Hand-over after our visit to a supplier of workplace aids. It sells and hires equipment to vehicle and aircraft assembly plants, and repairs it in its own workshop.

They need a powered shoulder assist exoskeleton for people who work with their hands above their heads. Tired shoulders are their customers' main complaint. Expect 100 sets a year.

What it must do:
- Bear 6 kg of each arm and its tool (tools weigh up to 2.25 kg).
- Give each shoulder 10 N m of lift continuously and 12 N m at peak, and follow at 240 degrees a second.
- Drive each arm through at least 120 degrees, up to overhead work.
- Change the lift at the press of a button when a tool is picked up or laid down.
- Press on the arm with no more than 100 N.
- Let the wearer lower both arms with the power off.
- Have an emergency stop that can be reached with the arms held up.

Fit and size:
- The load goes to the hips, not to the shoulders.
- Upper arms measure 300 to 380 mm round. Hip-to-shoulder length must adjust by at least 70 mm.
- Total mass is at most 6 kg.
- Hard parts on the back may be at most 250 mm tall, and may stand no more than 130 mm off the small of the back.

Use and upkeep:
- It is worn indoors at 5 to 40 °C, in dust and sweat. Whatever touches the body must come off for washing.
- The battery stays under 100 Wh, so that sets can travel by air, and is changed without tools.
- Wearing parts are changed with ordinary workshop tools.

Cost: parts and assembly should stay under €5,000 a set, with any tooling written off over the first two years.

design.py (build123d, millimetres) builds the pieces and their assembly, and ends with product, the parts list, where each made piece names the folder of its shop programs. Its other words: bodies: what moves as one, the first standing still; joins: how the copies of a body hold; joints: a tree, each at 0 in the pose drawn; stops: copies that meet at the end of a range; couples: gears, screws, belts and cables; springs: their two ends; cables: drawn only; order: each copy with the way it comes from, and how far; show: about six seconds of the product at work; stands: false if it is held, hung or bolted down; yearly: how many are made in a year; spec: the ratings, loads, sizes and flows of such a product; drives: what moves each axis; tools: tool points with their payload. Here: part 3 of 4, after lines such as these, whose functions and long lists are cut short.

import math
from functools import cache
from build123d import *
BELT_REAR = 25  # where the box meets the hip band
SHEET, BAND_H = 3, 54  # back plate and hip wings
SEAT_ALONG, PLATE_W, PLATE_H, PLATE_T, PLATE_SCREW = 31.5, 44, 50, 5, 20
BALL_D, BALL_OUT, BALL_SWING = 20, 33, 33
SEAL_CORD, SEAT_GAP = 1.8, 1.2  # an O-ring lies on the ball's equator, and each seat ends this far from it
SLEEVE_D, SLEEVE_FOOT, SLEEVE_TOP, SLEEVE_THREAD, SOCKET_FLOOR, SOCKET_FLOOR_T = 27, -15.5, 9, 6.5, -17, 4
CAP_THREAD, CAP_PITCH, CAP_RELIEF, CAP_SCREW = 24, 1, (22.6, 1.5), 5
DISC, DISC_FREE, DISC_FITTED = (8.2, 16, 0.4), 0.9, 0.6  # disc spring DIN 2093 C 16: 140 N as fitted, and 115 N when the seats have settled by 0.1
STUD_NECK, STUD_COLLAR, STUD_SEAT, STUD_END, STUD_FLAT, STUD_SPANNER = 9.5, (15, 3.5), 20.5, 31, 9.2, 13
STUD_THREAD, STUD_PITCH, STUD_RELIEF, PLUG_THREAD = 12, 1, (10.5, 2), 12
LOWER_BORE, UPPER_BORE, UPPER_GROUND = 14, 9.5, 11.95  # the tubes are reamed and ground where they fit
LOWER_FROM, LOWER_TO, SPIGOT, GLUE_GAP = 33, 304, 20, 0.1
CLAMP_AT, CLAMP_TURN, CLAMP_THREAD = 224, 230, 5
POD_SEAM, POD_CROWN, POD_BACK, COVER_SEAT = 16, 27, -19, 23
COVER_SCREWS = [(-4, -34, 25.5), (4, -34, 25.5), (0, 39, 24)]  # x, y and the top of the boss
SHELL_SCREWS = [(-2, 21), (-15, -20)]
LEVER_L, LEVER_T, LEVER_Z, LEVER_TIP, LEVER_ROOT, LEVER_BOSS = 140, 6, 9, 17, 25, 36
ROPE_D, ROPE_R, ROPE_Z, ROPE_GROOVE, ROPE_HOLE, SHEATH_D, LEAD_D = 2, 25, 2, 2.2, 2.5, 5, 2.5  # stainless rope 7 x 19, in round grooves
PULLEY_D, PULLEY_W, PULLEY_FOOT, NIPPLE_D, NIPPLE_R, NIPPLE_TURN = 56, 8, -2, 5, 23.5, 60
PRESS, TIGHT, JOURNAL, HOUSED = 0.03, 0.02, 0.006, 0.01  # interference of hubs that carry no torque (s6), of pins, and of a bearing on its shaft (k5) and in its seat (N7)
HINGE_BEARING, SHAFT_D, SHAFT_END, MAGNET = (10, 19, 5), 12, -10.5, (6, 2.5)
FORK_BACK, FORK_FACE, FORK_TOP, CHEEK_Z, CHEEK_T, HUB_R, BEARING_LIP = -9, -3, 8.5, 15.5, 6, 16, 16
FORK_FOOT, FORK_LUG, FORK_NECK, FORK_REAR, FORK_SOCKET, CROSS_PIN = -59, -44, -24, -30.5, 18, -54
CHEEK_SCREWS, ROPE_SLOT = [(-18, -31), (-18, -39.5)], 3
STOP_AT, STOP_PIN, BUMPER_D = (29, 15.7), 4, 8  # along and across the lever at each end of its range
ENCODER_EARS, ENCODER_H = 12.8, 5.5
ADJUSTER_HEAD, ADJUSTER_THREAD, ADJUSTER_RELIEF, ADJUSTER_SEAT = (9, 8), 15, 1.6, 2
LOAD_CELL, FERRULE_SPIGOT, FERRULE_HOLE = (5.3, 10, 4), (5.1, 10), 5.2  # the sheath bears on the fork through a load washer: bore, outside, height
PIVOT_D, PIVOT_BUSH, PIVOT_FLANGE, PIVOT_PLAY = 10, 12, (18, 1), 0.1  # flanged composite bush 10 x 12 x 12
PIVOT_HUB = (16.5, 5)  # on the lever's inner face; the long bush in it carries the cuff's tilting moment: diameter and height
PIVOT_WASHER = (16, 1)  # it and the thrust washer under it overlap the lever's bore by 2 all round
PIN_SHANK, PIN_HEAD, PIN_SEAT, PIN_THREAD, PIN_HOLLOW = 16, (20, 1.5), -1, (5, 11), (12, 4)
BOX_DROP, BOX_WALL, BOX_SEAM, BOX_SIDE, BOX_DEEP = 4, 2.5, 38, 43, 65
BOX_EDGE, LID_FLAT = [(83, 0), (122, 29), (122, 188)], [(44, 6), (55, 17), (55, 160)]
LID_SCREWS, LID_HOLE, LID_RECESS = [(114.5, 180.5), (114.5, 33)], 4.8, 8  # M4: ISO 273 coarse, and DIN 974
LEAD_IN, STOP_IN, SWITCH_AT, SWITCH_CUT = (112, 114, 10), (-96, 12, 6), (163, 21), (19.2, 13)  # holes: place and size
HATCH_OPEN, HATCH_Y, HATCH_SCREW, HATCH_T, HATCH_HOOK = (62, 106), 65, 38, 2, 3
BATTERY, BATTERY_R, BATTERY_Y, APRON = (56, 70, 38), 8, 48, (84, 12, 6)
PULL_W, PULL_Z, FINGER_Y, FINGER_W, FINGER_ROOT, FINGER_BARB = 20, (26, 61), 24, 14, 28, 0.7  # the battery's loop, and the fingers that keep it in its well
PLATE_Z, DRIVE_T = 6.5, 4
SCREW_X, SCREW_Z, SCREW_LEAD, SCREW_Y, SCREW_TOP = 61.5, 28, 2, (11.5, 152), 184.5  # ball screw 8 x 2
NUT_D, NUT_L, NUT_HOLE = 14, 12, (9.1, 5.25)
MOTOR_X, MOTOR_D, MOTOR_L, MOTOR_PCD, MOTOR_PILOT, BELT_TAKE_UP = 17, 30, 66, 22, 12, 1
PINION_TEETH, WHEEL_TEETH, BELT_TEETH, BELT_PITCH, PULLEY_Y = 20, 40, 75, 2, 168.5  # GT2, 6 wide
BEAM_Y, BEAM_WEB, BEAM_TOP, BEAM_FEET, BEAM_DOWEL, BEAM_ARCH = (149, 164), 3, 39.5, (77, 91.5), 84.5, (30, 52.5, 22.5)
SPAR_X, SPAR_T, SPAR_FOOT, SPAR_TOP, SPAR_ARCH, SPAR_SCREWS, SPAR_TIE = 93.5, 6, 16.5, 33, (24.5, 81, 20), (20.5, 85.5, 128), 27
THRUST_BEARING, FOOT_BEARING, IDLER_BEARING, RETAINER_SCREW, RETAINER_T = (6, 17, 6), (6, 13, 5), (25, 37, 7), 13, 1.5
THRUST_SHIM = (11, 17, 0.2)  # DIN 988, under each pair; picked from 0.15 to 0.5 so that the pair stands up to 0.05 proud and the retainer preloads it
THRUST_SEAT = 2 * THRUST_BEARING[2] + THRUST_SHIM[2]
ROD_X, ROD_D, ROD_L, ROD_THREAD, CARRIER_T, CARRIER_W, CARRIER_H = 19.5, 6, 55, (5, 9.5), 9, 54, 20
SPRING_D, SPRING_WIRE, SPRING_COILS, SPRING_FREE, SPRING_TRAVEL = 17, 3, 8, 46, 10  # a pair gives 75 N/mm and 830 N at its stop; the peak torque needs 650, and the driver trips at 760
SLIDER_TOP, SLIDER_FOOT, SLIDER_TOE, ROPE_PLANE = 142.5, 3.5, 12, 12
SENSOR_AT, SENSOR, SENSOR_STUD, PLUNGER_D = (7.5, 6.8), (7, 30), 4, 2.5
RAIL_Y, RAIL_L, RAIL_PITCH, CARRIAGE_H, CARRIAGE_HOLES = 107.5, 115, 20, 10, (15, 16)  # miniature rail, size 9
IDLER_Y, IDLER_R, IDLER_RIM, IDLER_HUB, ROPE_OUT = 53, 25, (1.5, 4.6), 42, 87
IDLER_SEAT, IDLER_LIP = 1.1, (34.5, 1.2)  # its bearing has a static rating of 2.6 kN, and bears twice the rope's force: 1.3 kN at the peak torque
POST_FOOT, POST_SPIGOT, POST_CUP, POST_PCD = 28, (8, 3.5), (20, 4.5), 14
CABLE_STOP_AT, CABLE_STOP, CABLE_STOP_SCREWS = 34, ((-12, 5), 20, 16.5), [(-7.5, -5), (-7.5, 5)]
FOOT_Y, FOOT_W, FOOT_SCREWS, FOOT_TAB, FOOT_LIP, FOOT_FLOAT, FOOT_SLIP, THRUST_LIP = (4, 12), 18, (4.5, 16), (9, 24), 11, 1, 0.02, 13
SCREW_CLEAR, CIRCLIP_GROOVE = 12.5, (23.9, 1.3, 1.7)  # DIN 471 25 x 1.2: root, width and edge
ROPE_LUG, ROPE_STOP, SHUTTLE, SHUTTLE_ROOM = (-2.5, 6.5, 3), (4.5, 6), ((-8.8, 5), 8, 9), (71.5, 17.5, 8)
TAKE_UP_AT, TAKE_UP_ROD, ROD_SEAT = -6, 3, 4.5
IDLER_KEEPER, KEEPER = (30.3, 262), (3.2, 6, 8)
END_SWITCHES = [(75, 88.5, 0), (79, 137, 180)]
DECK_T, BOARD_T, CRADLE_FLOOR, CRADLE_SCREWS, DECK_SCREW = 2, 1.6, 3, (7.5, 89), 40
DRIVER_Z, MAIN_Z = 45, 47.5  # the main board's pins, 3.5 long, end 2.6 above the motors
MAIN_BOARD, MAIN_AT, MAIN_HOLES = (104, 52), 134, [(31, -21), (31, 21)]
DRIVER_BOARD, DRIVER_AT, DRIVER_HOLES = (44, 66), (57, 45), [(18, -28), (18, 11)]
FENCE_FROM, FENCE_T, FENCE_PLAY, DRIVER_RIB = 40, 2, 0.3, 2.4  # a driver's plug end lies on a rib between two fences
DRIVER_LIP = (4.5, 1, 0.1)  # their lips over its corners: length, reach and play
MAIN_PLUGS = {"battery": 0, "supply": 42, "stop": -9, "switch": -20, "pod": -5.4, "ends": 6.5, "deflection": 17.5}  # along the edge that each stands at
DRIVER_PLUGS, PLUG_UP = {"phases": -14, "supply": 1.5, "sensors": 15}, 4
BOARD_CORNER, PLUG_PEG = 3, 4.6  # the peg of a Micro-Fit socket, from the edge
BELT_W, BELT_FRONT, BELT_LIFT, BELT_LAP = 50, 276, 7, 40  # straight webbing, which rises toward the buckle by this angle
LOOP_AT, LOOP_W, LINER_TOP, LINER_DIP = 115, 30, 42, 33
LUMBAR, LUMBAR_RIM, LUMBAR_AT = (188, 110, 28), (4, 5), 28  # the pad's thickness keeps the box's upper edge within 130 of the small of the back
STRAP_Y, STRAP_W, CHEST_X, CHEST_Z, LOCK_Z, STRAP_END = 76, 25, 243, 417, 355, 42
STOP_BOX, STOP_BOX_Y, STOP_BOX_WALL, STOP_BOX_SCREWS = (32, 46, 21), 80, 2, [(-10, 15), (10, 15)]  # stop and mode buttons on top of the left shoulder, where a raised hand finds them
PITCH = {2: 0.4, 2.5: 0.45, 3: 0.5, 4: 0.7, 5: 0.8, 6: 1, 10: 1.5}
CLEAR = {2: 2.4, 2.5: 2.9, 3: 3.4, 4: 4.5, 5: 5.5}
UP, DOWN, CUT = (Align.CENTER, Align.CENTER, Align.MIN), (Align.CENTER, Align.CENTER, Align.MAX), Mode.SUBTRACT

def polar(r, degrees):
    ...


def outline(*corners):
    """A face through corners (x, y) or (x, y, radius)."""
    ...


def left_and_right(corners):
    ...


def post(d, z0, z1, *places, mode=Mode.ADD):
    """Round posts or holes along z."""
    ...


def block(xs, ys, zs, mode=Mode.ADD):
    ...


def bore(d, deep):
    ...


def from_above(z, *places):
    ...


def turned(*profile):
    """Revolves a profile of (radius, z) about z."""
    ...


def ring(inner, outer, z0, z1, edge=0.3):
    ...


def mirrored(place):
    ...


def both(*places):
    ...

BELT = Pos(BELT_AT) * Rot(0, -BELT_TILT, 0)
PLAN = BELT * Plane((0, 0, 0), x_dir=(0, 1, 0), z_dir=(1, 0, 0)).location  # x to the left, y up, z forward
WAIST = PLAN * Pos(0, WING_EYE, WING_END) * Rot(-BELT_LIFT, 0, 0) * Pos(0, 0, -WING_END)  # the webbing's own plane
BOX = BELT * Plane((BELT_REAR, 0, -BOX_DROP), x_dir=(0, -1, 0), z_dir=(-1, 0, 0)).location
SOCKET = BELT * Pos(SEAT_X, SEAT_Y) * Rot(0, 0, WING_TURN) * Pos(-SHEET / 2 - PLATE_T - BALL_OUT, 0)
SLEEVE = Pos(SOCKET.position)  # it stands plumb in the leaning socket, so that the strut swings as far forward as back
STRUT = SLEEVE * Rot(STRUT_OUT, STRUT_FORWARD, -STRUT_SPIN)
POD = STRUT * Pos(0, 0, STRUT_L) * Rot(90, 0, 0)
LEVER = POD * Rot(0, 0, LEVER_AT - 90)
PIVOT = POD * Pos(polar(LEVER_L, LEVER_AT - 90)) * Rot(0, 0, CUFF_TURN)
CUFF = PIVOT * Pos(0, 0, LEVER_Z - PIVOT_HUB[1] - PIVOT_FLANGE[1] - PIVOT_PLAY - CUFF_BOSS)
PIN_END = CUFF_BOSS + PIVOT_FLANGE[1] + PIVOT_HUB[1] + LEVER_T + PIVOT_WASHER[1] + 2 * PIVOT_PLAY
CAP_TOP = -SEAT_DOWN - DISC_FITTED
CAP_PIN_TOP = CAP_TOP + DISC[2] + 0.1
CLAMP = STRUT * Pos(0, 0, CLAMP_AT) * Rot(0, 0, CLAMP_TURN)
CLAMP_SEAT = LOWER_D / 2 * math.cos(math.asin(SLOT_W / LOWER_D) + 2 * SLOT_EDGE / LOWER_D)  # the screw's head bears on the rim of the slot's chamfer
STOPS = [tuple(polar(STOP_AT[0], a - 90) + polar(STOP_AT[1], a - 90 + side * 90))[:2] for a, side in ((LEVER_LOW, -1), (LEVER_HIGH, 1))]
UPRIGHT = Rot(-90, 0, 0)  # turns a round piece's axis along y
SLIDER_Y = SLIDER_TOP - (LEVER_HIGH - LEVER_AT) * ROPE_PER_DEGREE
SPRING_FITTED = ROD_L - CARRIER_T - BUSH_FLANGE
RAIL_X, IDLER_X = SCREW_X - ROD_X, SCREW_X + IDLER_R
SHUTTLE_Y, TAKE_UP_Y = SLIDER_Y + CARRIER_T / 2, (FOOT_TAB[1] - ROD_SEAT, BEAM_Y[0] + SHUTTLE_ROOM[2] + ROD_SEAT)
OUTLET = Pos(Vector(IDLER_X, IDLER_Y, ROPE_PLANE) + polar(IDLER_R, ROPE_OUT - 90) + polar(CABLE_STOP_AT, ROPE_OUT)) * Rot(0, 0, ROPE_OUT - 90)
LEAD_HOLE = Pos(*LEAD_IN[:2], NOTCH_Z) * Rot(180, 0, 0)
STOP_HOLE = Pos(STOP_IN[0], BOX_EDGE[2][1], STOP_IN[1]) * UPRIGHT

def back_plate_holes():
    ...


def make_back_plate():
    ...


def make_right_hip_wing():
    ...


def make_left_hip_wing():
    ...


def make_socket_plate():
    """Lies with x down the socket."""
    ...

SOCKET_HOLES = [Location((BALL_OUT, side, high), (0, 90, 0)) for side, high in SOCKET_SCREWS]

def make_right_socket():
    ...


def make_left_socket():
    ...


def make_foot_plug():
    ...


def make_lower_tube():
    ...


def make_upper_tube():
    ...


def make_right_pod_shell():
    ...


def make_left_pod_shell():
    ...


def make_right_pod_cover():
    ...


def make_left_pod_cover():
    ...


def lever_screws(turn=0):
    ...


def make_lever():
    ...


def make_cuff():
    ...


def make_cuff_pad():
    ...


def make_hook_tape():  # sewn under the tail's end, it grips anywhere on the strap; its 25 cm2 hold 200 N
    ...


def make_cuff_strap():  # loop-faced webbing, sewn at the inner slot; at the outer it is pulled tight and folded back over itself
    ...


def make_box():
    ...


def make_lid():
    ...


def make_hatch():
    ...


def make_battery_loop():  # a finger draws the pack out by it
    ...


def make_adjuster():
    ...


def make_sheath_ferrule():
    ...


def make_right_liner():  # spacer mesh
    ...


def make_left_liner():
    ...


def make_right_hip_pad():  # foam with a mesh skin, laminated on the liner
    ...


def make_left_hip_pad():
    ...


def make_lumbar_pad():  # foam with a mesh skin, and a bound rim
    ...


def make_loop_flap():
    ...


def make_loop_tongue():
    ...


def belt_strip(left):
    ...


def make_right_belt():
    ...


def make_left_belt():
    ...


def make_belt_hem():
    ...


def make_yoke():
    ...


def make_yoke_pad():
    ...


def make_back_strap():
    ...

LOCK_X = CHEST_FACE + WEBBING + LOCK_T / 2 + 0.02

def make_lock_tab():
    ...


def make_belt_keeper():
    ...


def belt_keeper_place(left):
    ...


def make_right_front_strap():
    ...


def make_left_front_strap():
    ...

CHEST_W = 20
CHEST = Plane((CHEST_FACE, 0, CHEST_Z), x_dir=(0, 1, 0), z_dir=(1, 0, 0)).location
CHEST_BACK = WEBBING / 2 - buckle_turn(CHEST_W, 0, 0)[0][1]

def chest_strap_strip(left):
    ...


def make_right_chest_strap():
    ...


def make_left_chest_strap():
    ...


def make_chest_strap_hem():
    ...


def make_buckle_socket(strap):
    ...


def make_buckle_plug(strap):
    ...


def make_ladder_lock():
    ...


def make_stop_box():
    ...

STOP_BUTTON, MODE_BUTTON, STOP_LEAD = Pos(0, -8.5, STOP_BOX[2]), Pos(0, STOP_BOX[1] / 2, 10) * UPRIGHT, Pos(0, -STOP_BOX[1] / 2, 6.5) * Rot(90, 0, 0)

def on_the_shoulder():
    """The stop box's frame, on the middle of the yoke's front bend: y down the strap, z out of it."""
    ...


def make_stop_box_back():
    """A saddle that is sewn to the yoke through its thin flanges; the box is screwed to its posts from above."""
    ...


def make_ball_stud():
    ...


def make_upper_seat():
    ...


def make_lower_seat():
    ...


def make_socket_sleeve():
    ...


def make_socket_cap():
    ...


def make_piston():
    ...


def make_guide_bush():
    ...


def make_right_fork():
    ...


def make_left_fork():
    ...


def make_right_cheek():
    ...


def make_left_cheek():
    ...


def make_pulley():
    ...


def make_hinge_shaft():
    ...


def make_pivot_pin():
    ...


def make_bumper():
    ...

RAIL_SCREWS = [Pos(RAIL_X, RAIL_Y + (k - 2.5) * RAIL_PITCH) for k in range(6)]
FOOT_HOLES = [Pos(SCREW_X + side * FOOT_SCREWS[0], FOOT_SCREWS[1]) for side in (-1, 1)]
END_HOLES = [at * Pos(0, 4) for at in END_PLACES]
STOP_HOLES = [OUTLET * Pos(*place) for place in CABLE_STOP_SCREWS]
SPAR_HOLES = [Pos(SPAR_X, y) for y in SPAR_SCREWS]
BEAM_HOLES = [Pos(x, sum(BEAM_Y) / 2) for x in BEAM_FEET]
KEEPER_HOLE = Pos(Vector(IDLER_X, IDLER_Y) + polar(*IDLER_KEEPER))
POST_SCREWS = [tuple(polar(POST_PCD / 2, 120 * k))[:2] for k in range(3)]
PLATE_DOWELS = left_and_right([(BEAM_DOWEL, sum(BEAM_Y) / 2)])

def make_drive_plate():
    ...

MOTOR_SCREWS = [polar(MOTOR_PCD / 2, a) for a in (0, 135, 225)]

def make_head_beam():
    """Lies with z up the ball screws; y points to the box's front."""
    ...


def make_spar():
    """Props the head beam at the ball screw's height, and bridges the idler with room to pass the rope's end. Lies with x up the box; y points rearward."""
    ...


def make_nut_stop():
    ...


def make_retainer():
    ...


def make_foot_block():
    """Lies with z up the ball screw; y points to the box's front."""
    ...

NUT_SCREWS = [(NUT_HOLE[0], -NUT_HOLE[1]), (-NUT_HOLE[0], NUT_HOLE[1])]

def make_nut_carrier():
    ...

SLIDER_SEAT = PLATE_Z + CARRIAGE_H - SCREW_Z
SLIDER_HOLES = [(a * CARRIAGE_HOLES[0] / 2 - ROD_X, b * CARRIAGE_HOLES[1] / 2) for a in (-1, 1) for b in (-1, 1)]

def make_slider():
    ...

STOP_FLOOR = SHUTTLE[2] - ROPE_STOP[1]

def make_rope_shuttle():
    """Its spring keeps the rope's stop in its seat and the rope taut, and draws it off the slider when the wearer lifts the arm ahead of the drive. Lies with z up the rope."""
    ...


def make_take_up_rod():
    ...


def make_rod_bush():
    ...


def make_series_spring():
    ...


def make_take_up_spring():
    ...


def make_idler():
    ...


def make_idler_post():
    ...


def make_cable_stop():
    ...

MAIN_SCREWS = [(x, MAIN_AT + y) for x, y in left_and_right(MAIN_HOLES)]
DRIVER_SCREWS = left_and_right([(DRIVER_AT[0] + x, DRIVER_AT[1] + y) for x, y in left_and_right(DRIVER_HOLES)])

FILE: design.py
def make_deck():
    """Carries the boards, and the battery in a well."""
    well, top = (BATTERY[0] + 0.6, BATTERY[1] + 0.6), BEAM_TOP + DECK_T
    tip = PLATE_Z + CRADLE_FLOOR + BATTERY[2] - BATTERY_R + math.sqrt(2 * BATTERY_R * FINGER_BARB) + 0.1
    barb = [(well[0] / 2, top), (BATTERY[0] / 2 - FINGER_BARB, tip), (well[0] / 2, tip + 2.5), (well[0] / 2 + 1.6, tip + 2.5), (well[0] / 2 + 1.6, top)]
    half, end, (lip, reach, play) = DRIVER_BOARD[0] / 2 + FENCE_PLAY, DRIVER_AT[1] + DRIVER_BOARD[1] / 2, DRIVER_LIP
    edge, under = DRIVER_AT[0] + half + FENCE_T, DRIVER_Z + BOARD_T + play
    with BuildPart() as deck:
        with BuildSketch(Plane.XY.offset(BEAM_TOP)):
            add(outline((28, 33), (35, 33, 2), (35, 12, 3), (edge, 12, 5), (edge, 62), (45, 74, 6), (45, 161, 3), (28, 161, 2)))
            add(outline((44, 22, 4), (72, 22, 4), (72, 51, 4), (44, 60, 4)), mode=CUT)
            mirror(about=Plane.YZ)
        extrude(amount=DECK_T)
        with BuildSketch(Plane.XY.offset(PLATE_Z)):
            with Locations((0, BATTERY_Y)):
                RectangleRounded(well[0] + 3.2, well[1] + 3.2, 3)
        extrude(amount=top - PLATE_Z)
        with BuildSketch(Plane.XY.offset(PLATE_Z)):
            with Locations((0, sum(CRADLE_SCREWS) / 2)):
                RectangleRounded(14, CRADLE_SCREWS[1] - CRADLE_SCREWS[0] + 8, 3)
        extrude(amount=CRADLE_FLOOR)
        with BuildSketch(Plane.XY.offset(PLATE_Z + CRADLE_FLOOR)):
            with Locations((0, BATTERY_Y)):
                RectangleRounded(*well, 1.4)
        extrude(amount=top, mode=CUT)
        for side in (-1, 1):
            block((side * 8, side * 24), (BATTERY_Y - 28, BATTERY_Y + 28), (PLATE_Z, PLATE_Z + CRADLE_FLOOR), CUT)
            block((0, side * (well[0] / 2 + 1.6)), (BATTERY_Y - PULL_W / 2 - 1, BATTERY_Y + PULL_W / 2 + 1), (PULL_Z[0] - 2, top), CUT)  # room for the battery's loop
            for y in (FINGER_Y - FINGER_W / 2 - 1, FINGER_Y + FINGER_W / 2):  # a finger on each side snaps over the pack's shoulder; the two hold 12 N
                block((0, side * (well[0] / 2 + 1.6)), (y, y + 1), (FINGER_ROOT, top), CUT)
            with BuildSketch(Plane.XZ.offset(-FINGER_Y)):
                add(outline(*[(side * x, z) for x, z in barb]))
            extrude(amount=FINGER_W / 2, both=True)
        for z, screws in ((MAIN_Z, MAIN_SCREWS), (DRIVER_Z, DRIVER_SCREWS)):
            post(6, top, z, *screws)
            post(1.7, BEAM_TOP, z, *screws, mode=CUT)
        for x in (-DRIVER_AT[0], DRIVER_AT[0]):  # the board is pushed under the lips before it is screwed down; rib and lips take the weight and pull of its plugs
            block((x - half, x + half), (end - DRIVER_RIB, end), (top, DRIVER_Z))
            for side in (-1, 1):
                block((x + side * half, x + side * (half + FENCE_T)), (FENCE_FROM, end), (top, under + FENCE_T))
                with BuildSketch(Plane.YZ.offset(x + side * half)):
                    add(outline((end - lip, under + 0.5), (end - lip + 1, under), (end, under), (end, under + FENCE_T), (end - lip, under + FENCE_T)))
                extrude(amount=-side * (FENCE_PLAY + reach))
        post(CLEAR[3], BEAM_TOP, top, *left_and_right([(DECK_SCREW, sum(BEAM_Y) / 2)]), mode=CUT)
        with from_above(PLATE_Z + CRADLE_FLOOR, *[(0, y) for y in CRADLE_SCREWS]):
            bore(CLEAR[3], CRADLE_FLOOR)
    return deck.part


def bare_board(size, holes, pegs):
    with BuildPart() as board:
        with BuildSketch():
            RectangleRounded(*size, BOARD_CORNER)
            with Locations(*left_and_right(holes)):
                Circle(1.35, mode=CUT)
            with Locations(*pegs):
                Circle(1.5, mode=CUT)
        extrude(amount=BOARD_T)
    return board.part


def make_main_board():
    return bare_board(MAIN_BOARD, MAIN_HOLES, left_and_right([(MAIN_PLUGS["supply"], PLUG_PEG - MAIN_BOARD[1] / 2)]))


def make_driver_board():
    return bare_board(DRIVER_BOARD, DRIVER_HOLES, [(DRIVER_PLUGS["supply"], DRIVER_BOARD[1] / 2 - PLUG_PEG)])


# ---------------------------------------------------------------- bought parts
@cache
def make_screw(kind, m, length):
    head, high = {"ISO4762": (1.5 * m + (0.75 if m < 3 else 1), m), "ISO7380": (1.9 * m, 0.55 * m), "ISO10642": (2.24 * m, 0), "TAPPING": (1.9 * m, 0.82 * m)}[kind]
    r, h = m / 2, head / 2
    crown = {"ISO4762": [(r, 0), (h, 0), (h, high, 0.1 * m), (0, high)], "ISO10642": [(r, -0.62 * m), (h, 0), (0, 0)]}.get(kind, [(r, 0), (h, 0), (h, 0.15 * high), (0.8 * h, high, 0.7 * m), (0, high)])
    with BuildPart() as screw:
        turned((0, -length), (r - 0.12 * m, -length), (r, 0.12 * m - length), *crown)
        with BuildSketch(Plane.XY.offset(high)):
            RegularPolygon(0.33 * m, 6, major_radius=False)
        extrude(amount=-0.42 * m, mode=CUT)
    return screw.part


@cache
def make_ring(inner, outer, length, start=0, edge=0.2):
    with BuildPart() as part:
        ring(inner, outer, start, start + length, edge)
    return part.part


def make_inner_ring(size):
    return make_ring(size[0], size[0] + 0.32 * (size[1] - size[0]), size[2])


def make_outer_ring(size):
    return make_ring(size[0] + 0.38 * (size[1] - size[0]), size[1], size[2])


def make_insert(m, length):
    return make_ring(m, m + 1, length, -length, 0.05)


@cache
def make_thin_nut(m=6, across=10, high=3):
    with BuildPart() as nut:
        with BuildSketch():
            RegularPolygon(across / 2, 6, major_radius=False)
        extrude(amount=high)
        revolve(Plane.XZ * outline((m / 2, 0), (across / 2, 0), (0.6 * across, 0.8), (0.6 * across, high - 0.8), (across / 2, high), (m / 2, high)), Axis.Z, mode=Mode.INTERSECT)
    return nut.part


def make_guide_rod():
    r, m, thread = ROD_D / 2, ROD_THREAD[0] / 2, ROD_THREAD[1]
    with BuildPart() as screw:
        turned((0, -thread), (m - 0.5, -thread), (m, 0.5 - thread), (m, 0), (r, 0), (r, ROD_L), (5, ROD_L), (5, ROD_L + 4.5, 0.8), (0, ROD_L + 4.5))
        with BuildSketch(Plane.XY.offset(ROD_L + 4.5)):
            RegularPolygon(1.5, 6, major_radius=False)
        extrude(amount=-2.4, mode=CUT)
    return screw.part


def make_pivot_bush():
    a, b, (flange, t), length = PIVOT_D / 2, PIVOT_BUSH / 2, PIVOT_FLANGE, PIVOT_HUB[1] + LEVER_T
    with BuildPart() as bush:
        turned((a, t, 0.9), (flange / 2, t), (flange / 2, 0), (b, 0), (b, 0.6 - length), (b - 0.2, -length), (a, -length))
    return bush.part


def make_disc_spring():
    inner, outer, t = DISC
    with BuildPart() as disc:  # unloaded
        turned((outer / 2, 0), (outer / 2, t), (inner / 2, DISC_FREE), (inner / 2, DISC_FREE - t))
    return disc.part

def make_set_screw():
    with BuildPart() as screw:
        ring(0, 3, -5, 0, 0.35)
        with BuildSketch():
            RegularPolygon(0.75, 6, major_radius=False)
        extrude(amount=-1.9, mode=CUT)
    return screw.part


def make_thumb_screw():
    with BuildPart() as screw:
        turned((0, -6), (1.5, -6), (1.5, 0), (6, 0, 0.3), (6, 2.5, 0.3), (0, 2.5))
    return screw.part


def make_circlip():
    inner, lug, gap = CIRCLIP_GROOVE[0] / 2, 4.4, 4.2
    with BuildPart() as clip:
        with BuildSketch():
            with Locations((-0.6, 0)):
                Circle(inner + 2.4)
            with Locations((inner, 0)):
                Rectangle(inner, gap + 8)
                Rectangle(2 * inner, gap, mode=CUT)
            Circle(inner + lug, mode=Mode.INTERSECT)
            Circle(inner, mode=CUT)
            with Locations((13.7, gap), (13.7, -gap)):
                Circle(1, mode=CUT)
        extrude(amount=1.2)
    return clip.part


def make_ball_seal():
    with BuildPart() as seal:  # unsqueezed
        Torus((BALL_D + SEAL_CORD) / 2, SEAL_CORD / 2)
    return seal.part


def make_grommet(hole, lead):
    a, b, c = lead / 2, hole / 2, hole / 2 + 1.5
    with BuildPart() as grommet:
        turned((a, 1.5), (c, 1.5, 1), (c, 0), (b, 0), (b, -BOX_WALL), (b + 0.8, -BOX_WALL), (b, -BOX_WALL - 1.5), (a, -BOX_WALL - 1.5))
    return grommet.part


def make_encoder():
    with BuildPart() as encoder:
        with BuildSketch():
            SlotCenterToCenter(2 * ENCODER_EARS, 6)
            with GridLocations(2 * ENCODER_EARS, 1, 2, 1):
                Circle(CLEAR[2] / 2, mode=CUT)
        extrude(amount=-2)
        post(20, -ENCODER_H, 0)
        bore(12, 2.5)
    return encoder.part


def make_motor_stator():
    with BuildPart() as stator:
        ring(0, MOTOR_D, -MOTOR_L, 0, 0.6)
        post(MOTOR_PILOT, 0, 1.5)
        post(5.2, -12, 1.5, mode=CUT)
        with Locations(*MOTOR_SCREWS):
            bore(3, 4.5)
    return stator.part


def make_motor_rotor():
    with BuildPart() as rotor:
        ring(0, 5, -11.9, SCREW_TOP - BEAM_Y[1] + BEAM_WEB)
        block((2, 3), (-3, 3), (15, 30), CUT)
    return rotor.part


def make_timing_pulley(teeth):
    r = teeth * BELT_PITCH / (2 * math.pi) - 0.254
    with BuildPart() as pulley:
        with BuildSketch():
            Circle(r)
            with PolarLocations(r, teeth):
                SlotOverall(1.5, 1.2, mode=CUT)
        extrude(amount=9)
        post(2 * r + 3.8, 0, 1)
        post(2 * r + 3.8, 8, 9)
        post(16, 9, 16)
        post(5, 0, 16, mode=CUT)
        with Locations(Location((8, 0, 12.5), (0, 90, 0))):
            bore(3, 7)
    return pulley.part


def make_timing_belt():
    def loop(offset):
        r1, r2 = (n * BELT_PITCH / (2 * math.pi) + offset for n in (PINION_TEETH, WHEEL_TEETH))
        far, lean = Vector(SCREW_X - MOTOR_X, 0), 90 + math.degrees(math.asin((r2 - r1) / (SCREW_X - MOTOR_X)))
        a, b, c, d = polar(r1, lean), far + polar(r2, lean), far + polar(r2, -lean), polar(r1, -lean)
        return Wire([Edge.make_line(a, b), Edge.make_three_point_arc(b, far + polar(r2, 0), c), Edge.make_line(c, d), Edge.make_three_point_arc(d, polar(r1, 180), a)])
    with BuildPart() as belt:
        extrude(Face(loop(0.6), [loop(-0.254)]), amount=6, dir=(0, 0, 1))
    return belt.part


def make_ball_screw():
    (low, high), nut, j = SCREW_Y, PULLEY_Y - 0.5, (FOOT_BEARING[0] + JOURNAL) / 2
    with BuildPart() as screw:
        turned((0, low - 6), (2.6, low - 6), (j, low - 5.6), (j, low), (4, low), (4, high), (3, high), (3, nut), (2.5, nut), (2.5, SCREW_TOP), (0, SCREW_TOP))
        block((2, 3), (-3, 3), (PULLEY_Y + 8, SCREW_TOP), CUT)
    return screw.part


def make_ball_nut():
    with BuildPart() as nut:
        with BuildSketch():
            Circle(13.5)
            Rectangle(27, 18, mode=Mode.INTERSECT)
            with GridLocations(2 * NUT_HOLE[0], 2 * NUT_HOLE[1], 2, 2):
                Circle(CLEAR[3] / 2, mode=CUT)
        extrude(amount=-4)
        turned((0, 0), (NUT_D / 2 - 0.01, 0), (NUT_D / 2 - 0.01, NUT_L - 0.8), (NUT_D / 2 - 0.8, NUT_L), (0, NUT_L))
        post(8.2, -4, NUT_L, mode=CUT)
    return nut.part


def rail_section(play):
    return Plane.XZ * outline(*left_and_right([(4.5 + play, -play), (4.5 + play, 2.9), (3.7 + play, 3.8), (3.7 + play, 4.4), (4.5 + play, 5.2), (4.5 + play, 6.5 + play)]))


def make_rail():
    with BuildPart() as rail:
        extrude(rail_section(0), amount=RAIL_L / 2, both=True)
        with Locations((0, 0, 6.5)), GridLocations(1, RAIL_PITCH, 1, len(RAIL_SCREWS)):
            CounterBoreHole(1.75, 3, 3.5)
    return rail.part


def make_carriage():
    with BuildPart() as carriage:
        block((-10, 10), (-15, 15), (2, CARRIAGE_H))
        block((-9.7, 9.7), (-20, 20), (2, CARRIAGE_H - 0.4))
        extrude(rail_section(0.05), amount=21, both=True, mode=CUT)
        with Locations((0, 0, CARRIAGE_H)), GridLocations(*CARRIAGE_HOLES, 2, 2):
            bore(3, 3)
    return carriage.part


def make_deflection_sensor():
    with BuildPart() as sensor:
        ring(0, SENSOR[0], -SENSOR[1], 0)
        post(SENSOR_STUD, 0, CARRIER_T - 1)
        post(PLUNGER_D + 0.1, -SENSOR[1], -SENSOR[1] + SPRING_TRAVEL + 10, mode=CUT)
    return sensor.part


PLUNGER_Z = (-ROD_L + CARRIER_T - 5, -SENSOR[1] + 8)


def make_sensor_plunger():
    with BuildPart() as plunger:
        ring(0, PLUNGER_D, *PLUNGER_Z)
    return plunger.part


def make_end_switch():
    with BuildPart() as switch:
        block((-4, 4), (-9, 9), (0, 9))
        chamfer(switch.edges().group_by(Axis.Z)[-1], 0.5)
        with Locations((0, 4, 9)):
            CounterBoreHole(CLEAR[3] / 2, 3, 4.5)
    return switch.part


def make_battery():
    with BuildPart() as battery:  # six cells 18650 in two layers, with their protection board, shrink-wrapped
        with BuildSketch(Plane.XZ):
            RectangleRounded(BATTERY[0], BATTERY[2], BATTERY_R)
        extrude(amount=BATTERY[1] / 2, both=True)
        fillet(battery.edges().filter_by(Plane.XZ), 1.5)
    return battery.part


def make_rocker_switch():
    with BuildPart() as switch:
        block((-10.5, 10.5), (-7.5, 7.5), (0, 2))
        block((-9.5, 9.5), (-6.35, 6.35), (-11, 0))
        extrude(Plane.XZ * outline((-8, 2), (8, 2), (8, 5), (0, 3, 10), (-8, 2.6)), amount=5, both=True)
        for x in (-3.5, 3.5):
            block((x - 0.4, x + 0.4), (-2.4, 2.4), (-17, -11))
        for side in (-1, 1):  # barbs
            extrude(Plane.XZ * outline((side * 9.4, -BOX_WALL), (side * 10.1, -BOX_WALL), (side * 9.4, -8)), amount=2, both=True)
    return switch.part


def make_stop_button():
    with BuildPart() as button:
        turned((0, -12), (8, -12), (8, 0), (10, 0), (10, 4), (6, 4), (6, 10), (14.5, 10), (14.5, 20, 6), (0, 20.5))
        block((-5.5, 5.5), (-5.5, 5.5), (-14, -12))
        for x in (-3, 3):
            block((x - 0.25, x + 0.25), (-1.4, 1.4), (-18, -14))
    return button.part


def make_mode_button():
    with BuildPart() as button:
        turned((0, -14), (4.75, -14), (4.75, -2), (3.5, -2), (3.5, 3), (2, 3), (2, 8, 0.6), (0, 8))
        for x in (-2, 2):
            block((x - 1, x + 1), (-0.3, 0.3), (-19, -14))
    return button.part


# ---------------------------------------------------------------- where the pieces sit
OVER, SIDEWAYS = Rot(180, 0, 0), Rot(0, 90, 0)  # turn a piece's z down, and along x
SCREW = BOX * Pos(SCREW_X, 0, SCREW_Z) * UPRIGHT
MOTOR = BOX * Pos(MOTOR_X, 0, SCREW_Z) * UPRIGHT
SLIDER = BOX * Pos(SCREW_X, SLIDER_Y, SCREW_Z)
CARRIER = SLIDER * Pos(0, -ROD_L, 0)
SLIDER_UNDER, CARRIER_UNDER = (place * Pos(0, -CARRIER_T / 2, 0) for place in (SLIDER, CARRIER))
IDLER = BOX * Pos(IDLER_X, IDLER_Y, PLATE_Z)
ROPE_END = BOX * Pos(SCREW_X, SHUTTLE_Y, ROPE_PLANE) * UPRIGHT
TAKE_UP = BOX * Pos(SCREW_X + TAKE_UP_AT, 0, ROPE_PLANE) * UPRIGHT
GAUGE = SLIDER_UNDER * Pos(SENSOR_AT[0], 0, SENSOR_AT[1]) * UPRIGHT
BOX_ADJUSTER = BOX * OUTLET * Pos(0, CABLE_STOP[1] / 2, 0) * UPRIGHT
SHEATH_STOP = POD * Pos(-ROPE_R, FORK_LUG, ROPE_Z) * Rot(90, 0, 0)
FERRULE = SHEATH_STOP * Pos(0, 0, LOAD_CELL[2])
BOX_ADJUST = 5.5  # thread that stands out of the stop
PULLEY = LEVER * Rot(0, 0, NIPPLE_TURN)
LOOP = BELT * Plane((LOOP_AT, 0, 0), x_dir=(0, 1, 0), z_dir=(0, 0, 1)).location
STATION = on_the_shoulder()
ROCKER = BOX * Plane((-BOX_EDGE[2][0], *SWITCH_AT), x_dir=(0, 1, 0), z_dir=(-1, 0, 0)).location
MAIN = BOX * Pos(0, MAIN_AT, MAIN_Z)
RODS = [Pos(side * ROD_X, 0, 0) * UPRIGHT for side in (-1, 1)]
FOOT_BEARING_AT, THRUST_AT = SCREW_Y[0] - FOOT_BEARING[2], (SCREW_Y[1], SCREW_Y[1] + THRUST_BEARING[2])
HINGE_AT = (FORK_FACE - HINGE_BEARING[2], CHEEK_Z)


def up(z):
    return Pos(0, 0, z)


def on(frame, z, places, turn=Location()):
    """Places at height z of a frame, from (x, y) or from flat locations."""
    return [frame * Pos(*(tuple(p.position) if isinstance(p, Location) else p)[:2], z) * turn for p in places]


if __name__ == "__main__":
    assembly = Compound(children=[
        PLAN * up(BELT_REAR + SHEET) * make_back_plate(),  # Back plate-1
        PLAN * make_right_hip_wing(),  # Right hip wing-1
        mirrored(PLAN) * make_left_hip_wing(),  # Left hip wing-1
        *[place * make_screw("ISO7380", 3, 6) for place in on(PLAN, BELT_REAR + 2 * SHEET, back_plate_holes()[:8])],  # Wing screw
        *[place * make_screw("ISO7380", 3, 12) for place in on(PLAN, BELT_REAR + 2 * SHEET, back_plate_holes()[8:])],  # Box screw
        *[place * make_socket_plate() for place in both(SOCKET * Pos(BALL_OUT, 0) * SIDEWAYS)],  # Socket plate
        *[place * make_screw("ISO7380", 4, 8) for place in both(SOCKET * Pos(BALL_OUT, 0, PLATE_SCREW) * SIDEWAYS * OVER)],  # Plate screw
        SOCKET * make_right_socket(),  # Right socket-1
        mirrored(SOCKET) * make_left_socket(),  # Left socket-1
        *[place * make_insert(5, 8) for place in both(*[SOCKET * hole for hole in SOCKET_HOLES])],  # Socket insert
        *[place * make_screw("ISO7380", 5, 16) for place in both(*[SOCKET * hole * up(PLATE_T + SHEET) for hole in SOCKET_HOLES])],  # Socket screw
        *[place * make_socket_sleeve() for place in both(SLEEVE)],  # Socket sleeve
        *[place * make_upper_seat() for place in both(SLEEVE)],  # Upper seat
        *[place * make_lower_seat() for place in both(SLEEVE)],  # Lower seat
        *[place * make_disc_spring() for place in both(SLEEVE * up(CAP_TOP + DISC_FREE) * OVER)],  # Disc spring
        *[place * make_socket_cap() for place in both(SLEEVE)],  # Socket cap
        *[place * make_ball_seal() for place in both(SLEEVE)],  # Ball seal
        *[place * make_screw("ISO7380", CAP_SCREW, 10) for place in both(SLEEVE * up(SOCKET_FLOOR - SOCKET_FLOOR_T) * OVER)],  # Cap screw

        *[place * make_ball_stud() for place in both(STRUT)],  # Ball stud
        *[place * make_foot_plug() for place in both(STRUT)],  # Foot plug
        *[place * make_lower_tube() for place in both(STRUT * Rot(0, 0, CLAMP_TURN))],  # Lower tube
        *[place * make_guide_bush() for place in both(STRUT * up(LOWER_TO))],  # Guide bush
        *[place * make_upper_tube() for place in both(STRUT)],  # Upper tube
        *[place * make_piston() for place in both(CLAMP)],  # Piston
        *[place * make_screw("ISO7380", CLAMP_THREAD, 6) for place in both(CLAMP * Pos(CLAMP_SEAT, 0) * SIDEWAYS)],  # Clamp screw

        POD * make_right_fork(),  # Right fork-1
        mirrored(POD) * make_left_fork(),  # Left fork-1
        POD * make_right_cheek(),  # Right cheek-1
        mirrored(POD) * make_left_cheek(),  # Left cheek-1
        POD * make_right_pod_shell(),  # Right pod shell-1
        mirrored(POD) * make_left_pod_shell(),  # Left pod shell-1
        POD * make_right_pod_cover(),  # Right pod cover-1
        mirrored(POD) * make_left_pod_cover(),  # Left pod cover-1
        *[place * make_ring(0, 3, 16, edge=0.3) for place in both(POD * Pos(0, CROSS_PIN, FORK_TOP - 16.5))],  # Cross pin
        *[place * make_ring(0, STOP_PIN, 20, edge=0.4) for place in both(POD * Pos(*STOPS[0], CHEEK_Z - 20.3))],  # Low stop pin
        *[place * make_ring(0, STOP_PIN, 24, edge=0.4) for place in both(POD * Pos(*STOPS[1], FORK_FACE))],  # High stop pin
        *[place * make_bumper() for place in both(*on(POD, FORK_TOP, STOPS))],  # Bumper
        *[place * make_outer_ring(HINGE_BEARING) for place in both(*[POD * up(z) for z in HINGE_AT])],  # Hinge bearing outer ring
        *[place * make_inner_ring(HINGE_BEARING) for place in both(*[POD * up(z) for z in HINGE_AT])],  # Hinge bearing inner ring
        *[place * make_screw("ISO10642", 3, 12) for place in both(*on(POD, CHEEK_Z + CHEEK_T, CHEEK_SCREWS))],  # Cheek screw
        *[place * make_screw("ISO4762", 3, 8) for place in both(*on(POD, FORK_BACK - 4, SHELL_SCREWS, OVER))],  # Shell screw
        *[place * make_screw("ISO4762", 2.5, 6) for place in both(*on(POD, COVER_SEAT, COVER_SCREWS))],  # Cover screw
        *[place * make_encoder() for place in both(POD * up(FORK_BACK))],  # Hinge encoder
        *[place * make_screw("ISO4762", 2, 6) for place in both(*on(POD, FORK_BACK - 2, [(-ENCODER_EARS, 0), (ENCODER_EARS, 0)], OVER))],  # Encoder screw
        *[place * make_ring(*LOAD_CELL) for place in both(SHEATH_STOP)],  # Load cell
        *[place * make_sheath_ferrule() for place in both(FERRULE)],  # Sheath ferrule
        *[place * make_adjuster() for place in both(BOX_ADJUSTER * up(BOX_ADJUST))],  # Adjuster
        *[place * make_thin_nut() for place in both(BOX_ADJUSTER)],  # Adjuster nut
        *[place * make_hinge_shaft() for place in both(LEVER)],  # Hinge shaft
        *[place * make_ring(0, *MAGNET) for place in both(LEVER * up(SHAFT_END))],  # Shaft magnet
        *[place * make_pulley() for place in both(PULLEY)],  # Pulley
        *[place * make_ring(0, NIPPLE_D, PULLEY_W) for place in both(PULLEY * Pos(NIPPLE_R, 0, PULLEY_FOOT))],  # Rope nipple
        *[place * make_lever() for place in both(LEVER * up(LEVER_Z))],  # Lever
        *[place * make_screw("ISO10642", 4, 12) for place in both(*on(LEVER, LEVER_Z + LEVER_T, lever_screws()))],  # Lever screw
        *[place * make_pivot_bush() for place in both(PIVOT * up(LEVER_Z - PIVOT_HUB[1]) * OVER)],  # Pivot bush

        *[place * make_cuff() for place in both(CUFF)],  # Cuff
        *[place * make_pivot_pin() for place in both(CUFF)],  # Pivot pin
        *[place * make_ring(PIVOT_D + 0.2, *PIVOT_WASHER, edge=0.05) for place in both(PIVOT * up(LEVER_Z + LEVER_T))],  # Thrust washer
        *[place * make_ring(5.3, *PIVOT_WASHER, edge=0.05) for place in both(CUFF * up(PIN_END))],  # Pivot washer
        *[place * make_screw("ISO7380", PIN_THREAD[0], 10) for place in both(CUFF * up(PIN_END + PIVOT_WASHER[1]))],  # Pivot screw
        *[place * make_cuff_pad() for place in both(CUFF)],  # Cuff pad
        *[place * make_cuff_strap() for place in both(CUFF)],  # Cuff strap
        *[place * make_hook_tape() for place in both(CUFF)],  # Hook tape

        BOX * make_box(),  # Box-1
        BOX * make_lid(),  # Lid-1
        *[place * make_insert(4, 6) for place in on(BOX, BOX_SEAM, left_and_right(LID_SCREWS))],  # Lid insert
        *[place * make_screw("ISO4762", 4, 8) for place in on(BOX, BOX_SEAM + 3, left_and_right(LID_SCREWS))],  # Lid screw
        BOX * Pos(0, HATCH_Y, BOX_DEEP) * make_hatch(),  # Hatch-1
        *[place * make_insert(3, 4) for place in both(BOX * Pos(HATCH_SCREW, HATCH_Y, BOX_DEEP))],  # Hatch insert
        *[place * make_thumb_screw() for place in both(BOX * Pos(HATCH_SCREW, HATCH_Y, BOX_DEEP + HATCH_T))],  # Thumb screw
        *[place * make_grommet(LEAD_IN[2], LEAD_D) for place in both(BOX * LEAD_HOLE)],  # Grommet
        *[place * make_grommet(STOP_IN[2], 3) for place in (BOX * STOP_HOLE, STATION * STOP_LEAD)],  # Stop lead grommet
        ROCKER * make_rocker_switch(),  # Power switch-1

        BOX * make_drive_plate(),  # Drive plate-1
        *[place * make_rail() for place in both(BOX * Pos(RAIL_X, RAIL_Y, PLATE_Z))],  # Rail
        *[place * make_screw("ISO4762", 3, 6) for place in both(*on(BOX, PLATE_Z + 3, RAIL_SCREWS))],  # Rail screw
        *[place * make_carriage() for place in both(BOX * Pos(RAIL_X, SLIDER_Y, PLATE_Z))],  # Carriage
        *[place * make_slider() for place in both(SLIDER)],  # Slider
        *[place * make_screw("ISO7380", 3, 6) for place in both(*on(SLIDER, SLIDER_SEAT + SLIDER_FOOT, SLIDER_HOLES))],  # Slider screw
        *[place * make_rope_shuttle() for place in both(ROPE_END)],  # Rope shuttle
        *[place * make_ring(0, *ROPE_STOP) for place in both(ROPE_END * up(STOP_FLOOR))],  # Rope stop
        *[place * make_take_up_rod() for place in both(TAKE_UP)],  # Take-up rod
        *[place * make_take_up_spring() for place in both(TAKE_UP * up(FOOT_TAB[1]))],  # Take-up spring
        *[place * make_deflection_sensor() for place in both(GAUGE)],  # Deflection sensor
        *[place * make_sensor_plunger() for place in both(GAUGE)],  # Sensor plunger
        *[place * make_guide_rod() for place in both(*[SLIDER_UNDER * rod * OVER for rod in RODS])],  # Guide rod
        *[place * make_series_spring() for place in both(*[SLIDER_UNDER * rod * up(-SPRING_FITTED) for rod in RODS])],  # Series spring
        *[place * make_nut_carrier() for place in both(CARRIER)],  # Nut carrier
        *[place * make_rod_bush() for place in both(*[CARRIER_UNDER * rod for rod in RODS])],  # Rod bush
        *[place * make_ball_nut() for place in both(CARRIER_UNDER * UPRIGHT)],  # Ball nut
        *[place * make_screw("ISO4762", 3, 10) for place in both(*[CARRIER_UNDER * Pos(x, -4, z) * UPRIGHT * OVER for x, z in NUT_SCREWS])],  # Nut screw
        *[place * make_ball_screw() for place in both(SCREW)],  # Ball screw
        BOX * up(SCREW_Z) * UPRIGHT * make_head_beam(),  # Head beam-1
        *[place * make_ring(0, 3, 8, edge=0.3) for place in on(BOX, BOX_WALL + 0.5, PLATE_DOWELS)],  # Beam dowel
        *[place * make_screw("ISO10642", 4, 10) for place in both(*on(BOX, BOX_WALL, BEAM_HOLES, OVER))],  # Beam screw
        *[place * make_nut_stop() for place in both(SCREW)],  # Nut stop
        *[BOX * Plane((side * SPAR_X, 0, 0), x_dir=(0, 1, 0), z_dir=(1, 0, 0)).location * make_spar() for side in (1, -1)],  # Spar
        *[place * make_screw("ISO4762", 3, 30) for place in both(*on(BOX, SPAR_TOP, SPAR_HOLES))],  # Spar screw
        *[place * make_screw("ISO4762", 3, 20) for place in both(BOX * Pos(SPAR_X, BEAM_Y[1], SPAR_TIE) * UPRIGHT)],  # Spar tie
        *[place * make_ring(*THRUST_SHIM, edge=0.05) for place in both(SCREW * up(BEAM_Y[1] - THRUST_SEAT))],  # Bearing shim
        *[place * make_outer_ring(THRUST_BEARING) for place in both(*[SCREW * up(z) for z in THRUST_AT])],  # Thrust bearing outer ring
        *[place * make_inner_ring(THRUST_BEARING) for place in both(*[SCREW * up(z) for z in THRUST_AT])],  # Thrust bearing inner ring
        *[place * make_thin_nut() for place in both(SCREW * up(BEAM_Y[1]))],  # Bearing nut
        *[place * make_retainer() for place in both(SCREW * up(BEAM_Y[1]))],  # Retainer
        *[place * make_screw("ISO7380", 3, 6) for place in both(*on(SCREW, BEAM_Y[1] + RETAINER_T, [(-RETAINER_SCREW, 0), (RETAINER_SCREW, 0)]))],  # Retainer screw
        *[BOX * Pos(side * SCREW_X, 0, SCREW_Z) * UPRIGHT * make_foot_block() for side in (1, -1)],  # Foot block
        *[place * make_screw("ISO10642", 3, 12) for place in both(*on(BOX, BOX_WALL, FOOT_HOLES, OVER))],  # Foot screw
        *[place * make_outer_ring(FOOT_BEARING) for place in both(SCREW * up(FOOT_BEARING_AT))],  # Foot bearing outer ring
        *[place * make_inner_ring(FOOT_BEARING) for place in both(SCREW * up(FOOT_BEARING_AT))],  # Foot bearing inner ring
        *[place * make_motor_stator() for place in both(MOTOR * up(BEAM_Y[1] - BEAM_WEB))],  # Motor stator
        *[place * make_motor_rotor() for place in both(MOTOR * up(BEAM_Y[1] - BEAM_WEB))],  # Motor rotor
        *[place * make_screw("ISO4762", 3, 6) for place in both(*on(MOTOR, BEAM_Y[1], [tuple(p) for p in MOTOR_SCREWS]))],  # Motor screw
        *[place * make_timing_pulley(PINION_TEETH) for place in both(MOTOR * up(PULLEY_Y))],  # Motor pulley
        *[place * make_timing_pulley(WHEEL_TEETH) for place in both(SCREW * up(PULLEY_Y))],  # Screw pulley
        *[place * make_set_screw() for place in both(*[axis * Pos(7, 0, PULLEY_Y + 12.5) * SIDEWAYS for axis in (MOTOR, SCREW)])],  # Set screw
        *[place * make_timing_belt() for place in both(MOTOR * up(PULLEY_Y + 1.5))],  # Timing belt
        *[place * make_idler_post() for place in both(IDLER)],  # Idler post
        *[place * make_screw("ISO4762", 3, 8) for place in both(*on(IDLER, POST_CUP[1], POST_SCREWS))],  # Idler screw
        *[place * make_inner_ring(IDLER_BEARING) for place in both(IDLER * up(IDLER_SEAT))],  # Idler bearing inner ring
        *[place * make_outer_ring(IDLER_BEARING) for place in both(IDLER * up(IDLER_SEAT))],  # Idler bearing outer ring
        *[place * make_idler() for place in both(IDLER * up(ROPE_PLANE - PLATE_Z))],  # Idler
        *[place * make_circlip() for place in both(IDLER * up(IDLER_SEAT + IDLER_BEARING[2]))],  # Circlip
        *[place * make_ring(*KEEPER) for place in both(BOX * KEEPER_HOLE * up(PLATE_Z))],  # Keeper
        *[place * make_screw("ISO7380", 3, 12) for place in both(BOX * KEEPER_HOLE * up(PLATE_Z + KEEPER[2]))],  # Keeper screw
        *[place * make_cable_stop() for place in both(BOX * OUTLET)],  # Cable stop
        *[place * make_screw("ISO10642", 4, 12) for place in both(*on(BOX, BOX_WALL, STOP_HOLES, OVER))],  # Cable stop screw
        *[BOX * Pos(side * x, y, PLATE_Z) * Rot(0, 0, turn) * make_end_switch() for side in (1, -1) for x, y, turn in END_SWITCHES],  # End switch
        *[place * make_screw("ISO4762", 3, 8) for place in both(*on(BOX, PLATE_Z + 4.5, END_HOLES))],  # End switch screw

        BOX * make_deck(),  # Deck-1
        *[place * make_screw("ISO7380", 3, 6) for place in on(BOX, PLATE_Z + CRADLE_FLOOR, [(0, y) for y in CRADLE_SCREWS])],  # Cradle screw
        *[place * make_screw("ISO7380", 3, 6) for place in both(BOX * Pos(DECK_SCREW, sum(BEAM_Y) / 2, BEAM_TOP + DECK_T))],  # Deck screw
        MAIN * make_main_board(),  # Main board-1
        *[place * make_driver_board() for place in on(BOX, DRIVER_Z, left_and_right([DRIVER_AT]))],  # Driver board
        *[place * make_screw("TAPPING", 2.2, 6.5) for place in on(BOX, MAIN_Z + BOARD_T, MAIN_SCREWS) + on(BOX, DRIVER_Z + BOARD_T, DRIVER_SCREWS)],  # Board screw
        BOX * Pos(0, BATTERY_Y, PLATE_Z + CRADLE_FLOOR + BATTERY[2] / 2) * make_battery(),  # Battery-1
        BOX * Pos(0, BATTERY_Y) * make_battery_loop(),  # Battery loop-1

        PLAN * make_right_liner(),  # Right liner-1

        mirrored(PLAN) * make_left_liner(),  # Left liner-1
        PLAN * make_right_hip_pad(),  # Right hip pad-1
        mirrored(PLAN) * make_left_hip_pad(),  # Left hip pad-1
        PLAN * Pos(0, LUMBAR_AT, BELT_REAR + 2 * SHEET) * Rot(0, 0, 90) * make_lumbar_pad(),  # Lumbar pad-1
        *[place * make_loop_tongue() for place in both(LOOP)],  # Loop tongue
        *[place * make_loop_flap() for place in both(LOOP)],  # Loop flap
        WAIST * make_right_belt(),  # Right belt-1
        WAIST * make_left_belt(),  # Left belt-1
        WAIST * belt_strip(True).far_end() * make_belt_hem(),  # Belt hem-1
        WAIST * up(BELT_FRONT) * make_buckle_socket(BELT_W),  # Belt buckle socket-1
        WAIST * up(BELT_FRONT) * make_buckle_plug(BELT_W),  # Belt buckle plug-1
        Location() * make_yoke(),  # Yoke-1
        Location() * make_yoke_pad(),  # Yoke pad-1
        Location() * make_back_strap(),  # Back strap-1
        *[place * make_lock_tab() for place in both(Pos(0, -STRAP_Y))],  # Lock tab
        *[place * make_ladder_lock() for place in both(Plane((LOCK_X, -STRAP_Y, LOCK_Z), x_dir=(0, 1, 0), z_dir=(1, 0, 0)).location)],  # Ladder lock
        Pos(0, -STRAP_Y) * make_right_front_strap(),  # Right front strap-1
        Pos(0, STRAP_Y) * make_left_front_strap(),  # Left front strap-1
        *[belt_keeper_place(left) * make_belt_keeper() for left in (False, True)],  # Belt keeper
        CHEST * make_right_chest_strap(),  # Right chest strap-1
        CHEST * make_left_chest_strap(),  # Left chest strap-1
        CHEST * chest_strap_strip(True).far_end() * make_chest_strap_hem(),  # Chest strap hem-1
        CHEST * up(CHEST_BACK) * make_buckle_socket(CHEST_W),  # Chest buckle socket-1
        CHEST * up(CHEST_BACK) * make_buckle_plug(CHEST_W),  # Chest buckle plug-1
        STATION * make_stop_box(),  # Stop box-1
        STATION * make_stop_box_back(),  # Stop box back-1
        *[place * make_screw("TAPPING", 2.9, 9.5) for place in on(STATION, STOP_BOX[2], STOP_BOX_SCREWS)],  # Stop box screw
        STATION * STOP_BUTTON * make_stop_button(),  # Stop button-1
        STATION * STOP_BUTTON * up(-STOP_BOX_WALL) * make_ring(16, 20, 4, -4),  # Stop button nut-1
        STATION * MODE_BUTTON * make_mode_button(),  # Mode button-1
        STATION * MODE_BUTTON * make_thin_nut(7, 9, 2),  # Mode button nut-1
    ])


# ---------------------------------------------------------------- the product
def made(name, material, finish, *threads):
    return {name: {"folder": name.lower().replace(" ", "_").replace("-", "_"), "material": material, "finish": finish, **({"threads": list(threads)} if threads else {})}}


def handed(name, *words):
    return {**made("Right " + name, *words), **made("Left " + name, *words)}


def bought(name, material, finish, grams, *threads, **more):
    return {"bought": name, "material": material, "finish": finish, "grams": grams, **({"threads": list(threads)} if threads else {}), **more}


def thread(male, d, start, end, pitch=None):
    start, end = ([0, 0, p] if isinstance(p, (int, float)) else list(p) for p in (start, end))
    return {"male": male, "d": d, "pitch": pitch or PITCH[d], "from": start, "to": end}


ALU, ALU_7075, SHEET_ALU, STAINLESS = "aluminium 6061-T6", "aluminium 7075-T6", "aluminium 5052-H32", "stainless steel 304"
BRASS, BRONZE, ACETAL = "brass C360", "phosphor bronze", "acetal (POM)"
BLACK, CLOTH, TAN = "#1c1c1e plastic", "#151515 fabric", "#c8b096 fabric"
MOTOR_NAME = "brushless motor 30 x 66, 24 V 75 W, 0.11 N m, 28 mN m/A, with Hall sensors and thermistor"
BALL_SCREW_NAME, RAIL_NAME = "ball screw and nut 8 x 2, thread 140 long, 1.3 kN", "profile rail and carriage miniature 9, long, 115 long, 2.55 kN"
THRUST_NAME = "angular contact ball bearing 706, 6 x 17 x 6"  # each pair stands face to face, which bears a little tilt
SENSOR_NAME = "linear position sensor 7 x 30, contactless, 12 mm stroke, 0.02 mm, M4 stud, M2.5 plunger, 5 V, with lead"
STANDARD = {
    "Wing screw": "ISO7380 M3x6", "Box screw": "ISO7380 M3x12", "Socket insert": "INSERT M5x8", "Socket screw": "ISO7380 M5x16",
    "Cross pin": "ISO2338 3x16", "Low stop pin": "ISO2338 4x20", "High stop pin": "ISO2338 4x24", "Hinge bearing outer ring": "BEARING 6800", "Hinge bearing inner ring": "BEARING 6800",
    "Cheek screw": "ISO10642 M3x12", "Shell screw": "ISO4762 M3x8", "Cover screw": "ISO4762 M2.5x6", "Encoder screw": "ISO4762 M2x6", "Adjuster nut": "ISO4035 M6",
    "Spar screw": "ISO4762 M3x30", "Spar tie": "ISO4762 M3x20", "Lever screw": "ISO10642 M4x12", "Keeper screw": "ISO7380 M3x12",
    "Lid insert": "INSERT M4x6", "Lid screw": "ISO4762 M4x8", "Hatch insert": "INSERT M3x4", "Rail screw": "ISO4762 M3x6", "Slider screw": "ISO7380 M3x6", "Nut screw": "ISO4762 M3x10",
    "Beam dowel": "ISO2338 3x8", "Beam screw": "ISO10642 M4x10", "Bearing nut": "ISO4035 M6x0.75", "Retainer screw": "ISO7380 M3x6", "Foot screw": "ISO10642 M3x12",
    "Foot bearing outer ring": "BEARING 686", "Foot bearing inner ring": "BEARING 686", "Motor screw": "ISO4762 M3x6", "Set screw": "ISO4026 M3x5",
    "Idler screw": "ISO4762 M3x8", "Idler bearing outer ring": "BEARING 6805", "Idler bearing inner ring": "BEARING 6805", "Cable stop screw": "ISO10642 M4x12", "End switch screw": "ISO4762 M3x8",
    "Cradle screw": "ISO7380 M3x6", "Deck screw": "ISO7380 M3x6", "Board screw": "TAPPING 2.2x6.5", "Stop box screw": "TAPPING 2.9x9.5", "Cap screw": "ISO7380 M5x10", "Ball seal": "ORING 20x1.8"}

pieces = {
    **made("Back plate", ALU_7075, "black anodised"), **handed("hip wing", ALU_7075, "black anodised"), **made("Socket plate", SHEET_ALU, "aluminium"),
    **handed("socket", "PA12", BLACK), **made("Socket sleeve", ALU_7075, "black anodised", thread(False, CAP_THREAD, SLEEVE_FOOT, SLEEVE_FOOT + SLEEVE_THREAD, CAP_PITCH)),
    **made("Upper seat", ACETAL, "black plastic"), **made("Lower seat", ACETAL, "black plastic"),
    **made("Socket cap", ALU, "black anodised", thread(True, CAP_THREAD, SLEEVE_FOOT + CAP_RELIEF[1], CAP_TOP, CAP_PITCH), thread(False, CAP_SCREW, SOCKET_FLOOR, CAP_PIN_TOP)),
    **made("Ball stud", "alloy steel 42CrMo4", "nickel", thread(True, STUD_THREAD, STUD_SEAT + STUD_RELIEF[1], STUD_END, STUD_PITCH)),
    **made("Foot plug", ALU_7075, "aluminium", thread(False, STUD_THREAD, STUD_SEAT, STUD_SEAT + PLUG_THREAD, STUD_PITCH)),
    **made("Lower tube", STAINLESS, "stainless steel"), **made("Upper tube", STAINLESS, "stainless steel"), **made("Guide bush", BRONZE, "bronze"),
    **made("Piston", ALU_7075, "dark grey anodised", thread(False, CLAMP_THREAD, (LOWER_BORE / 2, 0, 0), (-LOWER_BORE / 2, 0, 0))),
    **handed("fork", ALU, "aluminium"), **handed("cheek", ALU, "aluminium"), **made("Sheath ferrule", BRASS, "brass"),
    **handed("pod shell", "PA12", BLACK), **handed("pod cover", "PA12", BLACK), **made("Bumper", "TPU", "#d9a441 plastic"),
    **made("Adjuster", BRASS, "nickel", thread(True, 6, -ADJUSTER_RELIEF, -ADJUSTER_THREAD)), **made("Hinge shaft", STAINLESS, "stainless steel"),
    **made("Pulley", ALU_7075, "dark grey anodised"), **made("Lever", ALU_7075, "aluminium"),
    **made("Pivot pin", STAINLESS, "stainless steel"), **made("Cuff", "PA12", "#2a2a2c plastic"), **made("Cuff pad", "foam", CLOTH), **made("Cuff strap", "fabric", CLOTH), **made("Hook tape", "fabric", CLOTH),
    **made("Box", "PA12", BLACK), **made("Lid", "PA12", BLACK), **made("Hatch", "PA12", BLACK), **made("Deck", "PA12", "#e4e2dc plastic"), **made("Battery loop", "fabric", "#c0281e fabric"),
    **made("Drive plate", ALU, "aluminium"), **made("Slider", ALU, "aluminium"), **made("Nut carrier", ALU, "aluminium"), **made("Rod bush", ACETAL, "white plastic"),
    **made("Series spring", "spring steel", "blackened steel"), **made("Head beam", ALU, "aluminium"), **made("Retainer", STAINLESS, "stainless steel"), **made("Foot block", ALU, "aluminium"),
    **made("Spar", ALU, "aluminium"), **made("Nut stop", ACETAL, "white plastic"), **made("Rope shuttle", BRASS, "brass"),
    **made("Take-up rod", STAINLESS, "stainless steel"), **made("Take-up spring", STAINLESS, "stainless steel"),
    **made("Idler post", ALU_7075, "aluminium"), **made("Idler", ALU_7075, "dark grey anodised"),
    **made("Cable stop", ALU, "aluminium", thread(False, 6, (0, CABLE_STOP[1] / 2, 0), (0, -CABLE_STOP[1] / 2, 0))),
    **made("Main board", "FR4", "green"), **made("Driver board", "FR4", "green"),
    **handed("liner", "fabric", "#c9c9c6 fabric"), **handed("hip pad", "foam", TAN), **made("Lumbar pad", "foam", "#9c8468 fabric"),
    **made("Loop tongue", "fabric", TAN), **made("Loop flap", "fabric", TAN), **handed("belt", "fabric", CLOTH), **made("Yoke", "fabric", CLOTH), **made("Yoke pad", "foam", CLOTH),
    **made("Back strap", "fabric", CLOTH), **made("Lock tab", "fabric", CLOTH), **handed("front strap", "fabric", CLOTH), **handed("chest strap", "fabric", CLOTH), **made("Belt keeper", "fabric", CLOTH),
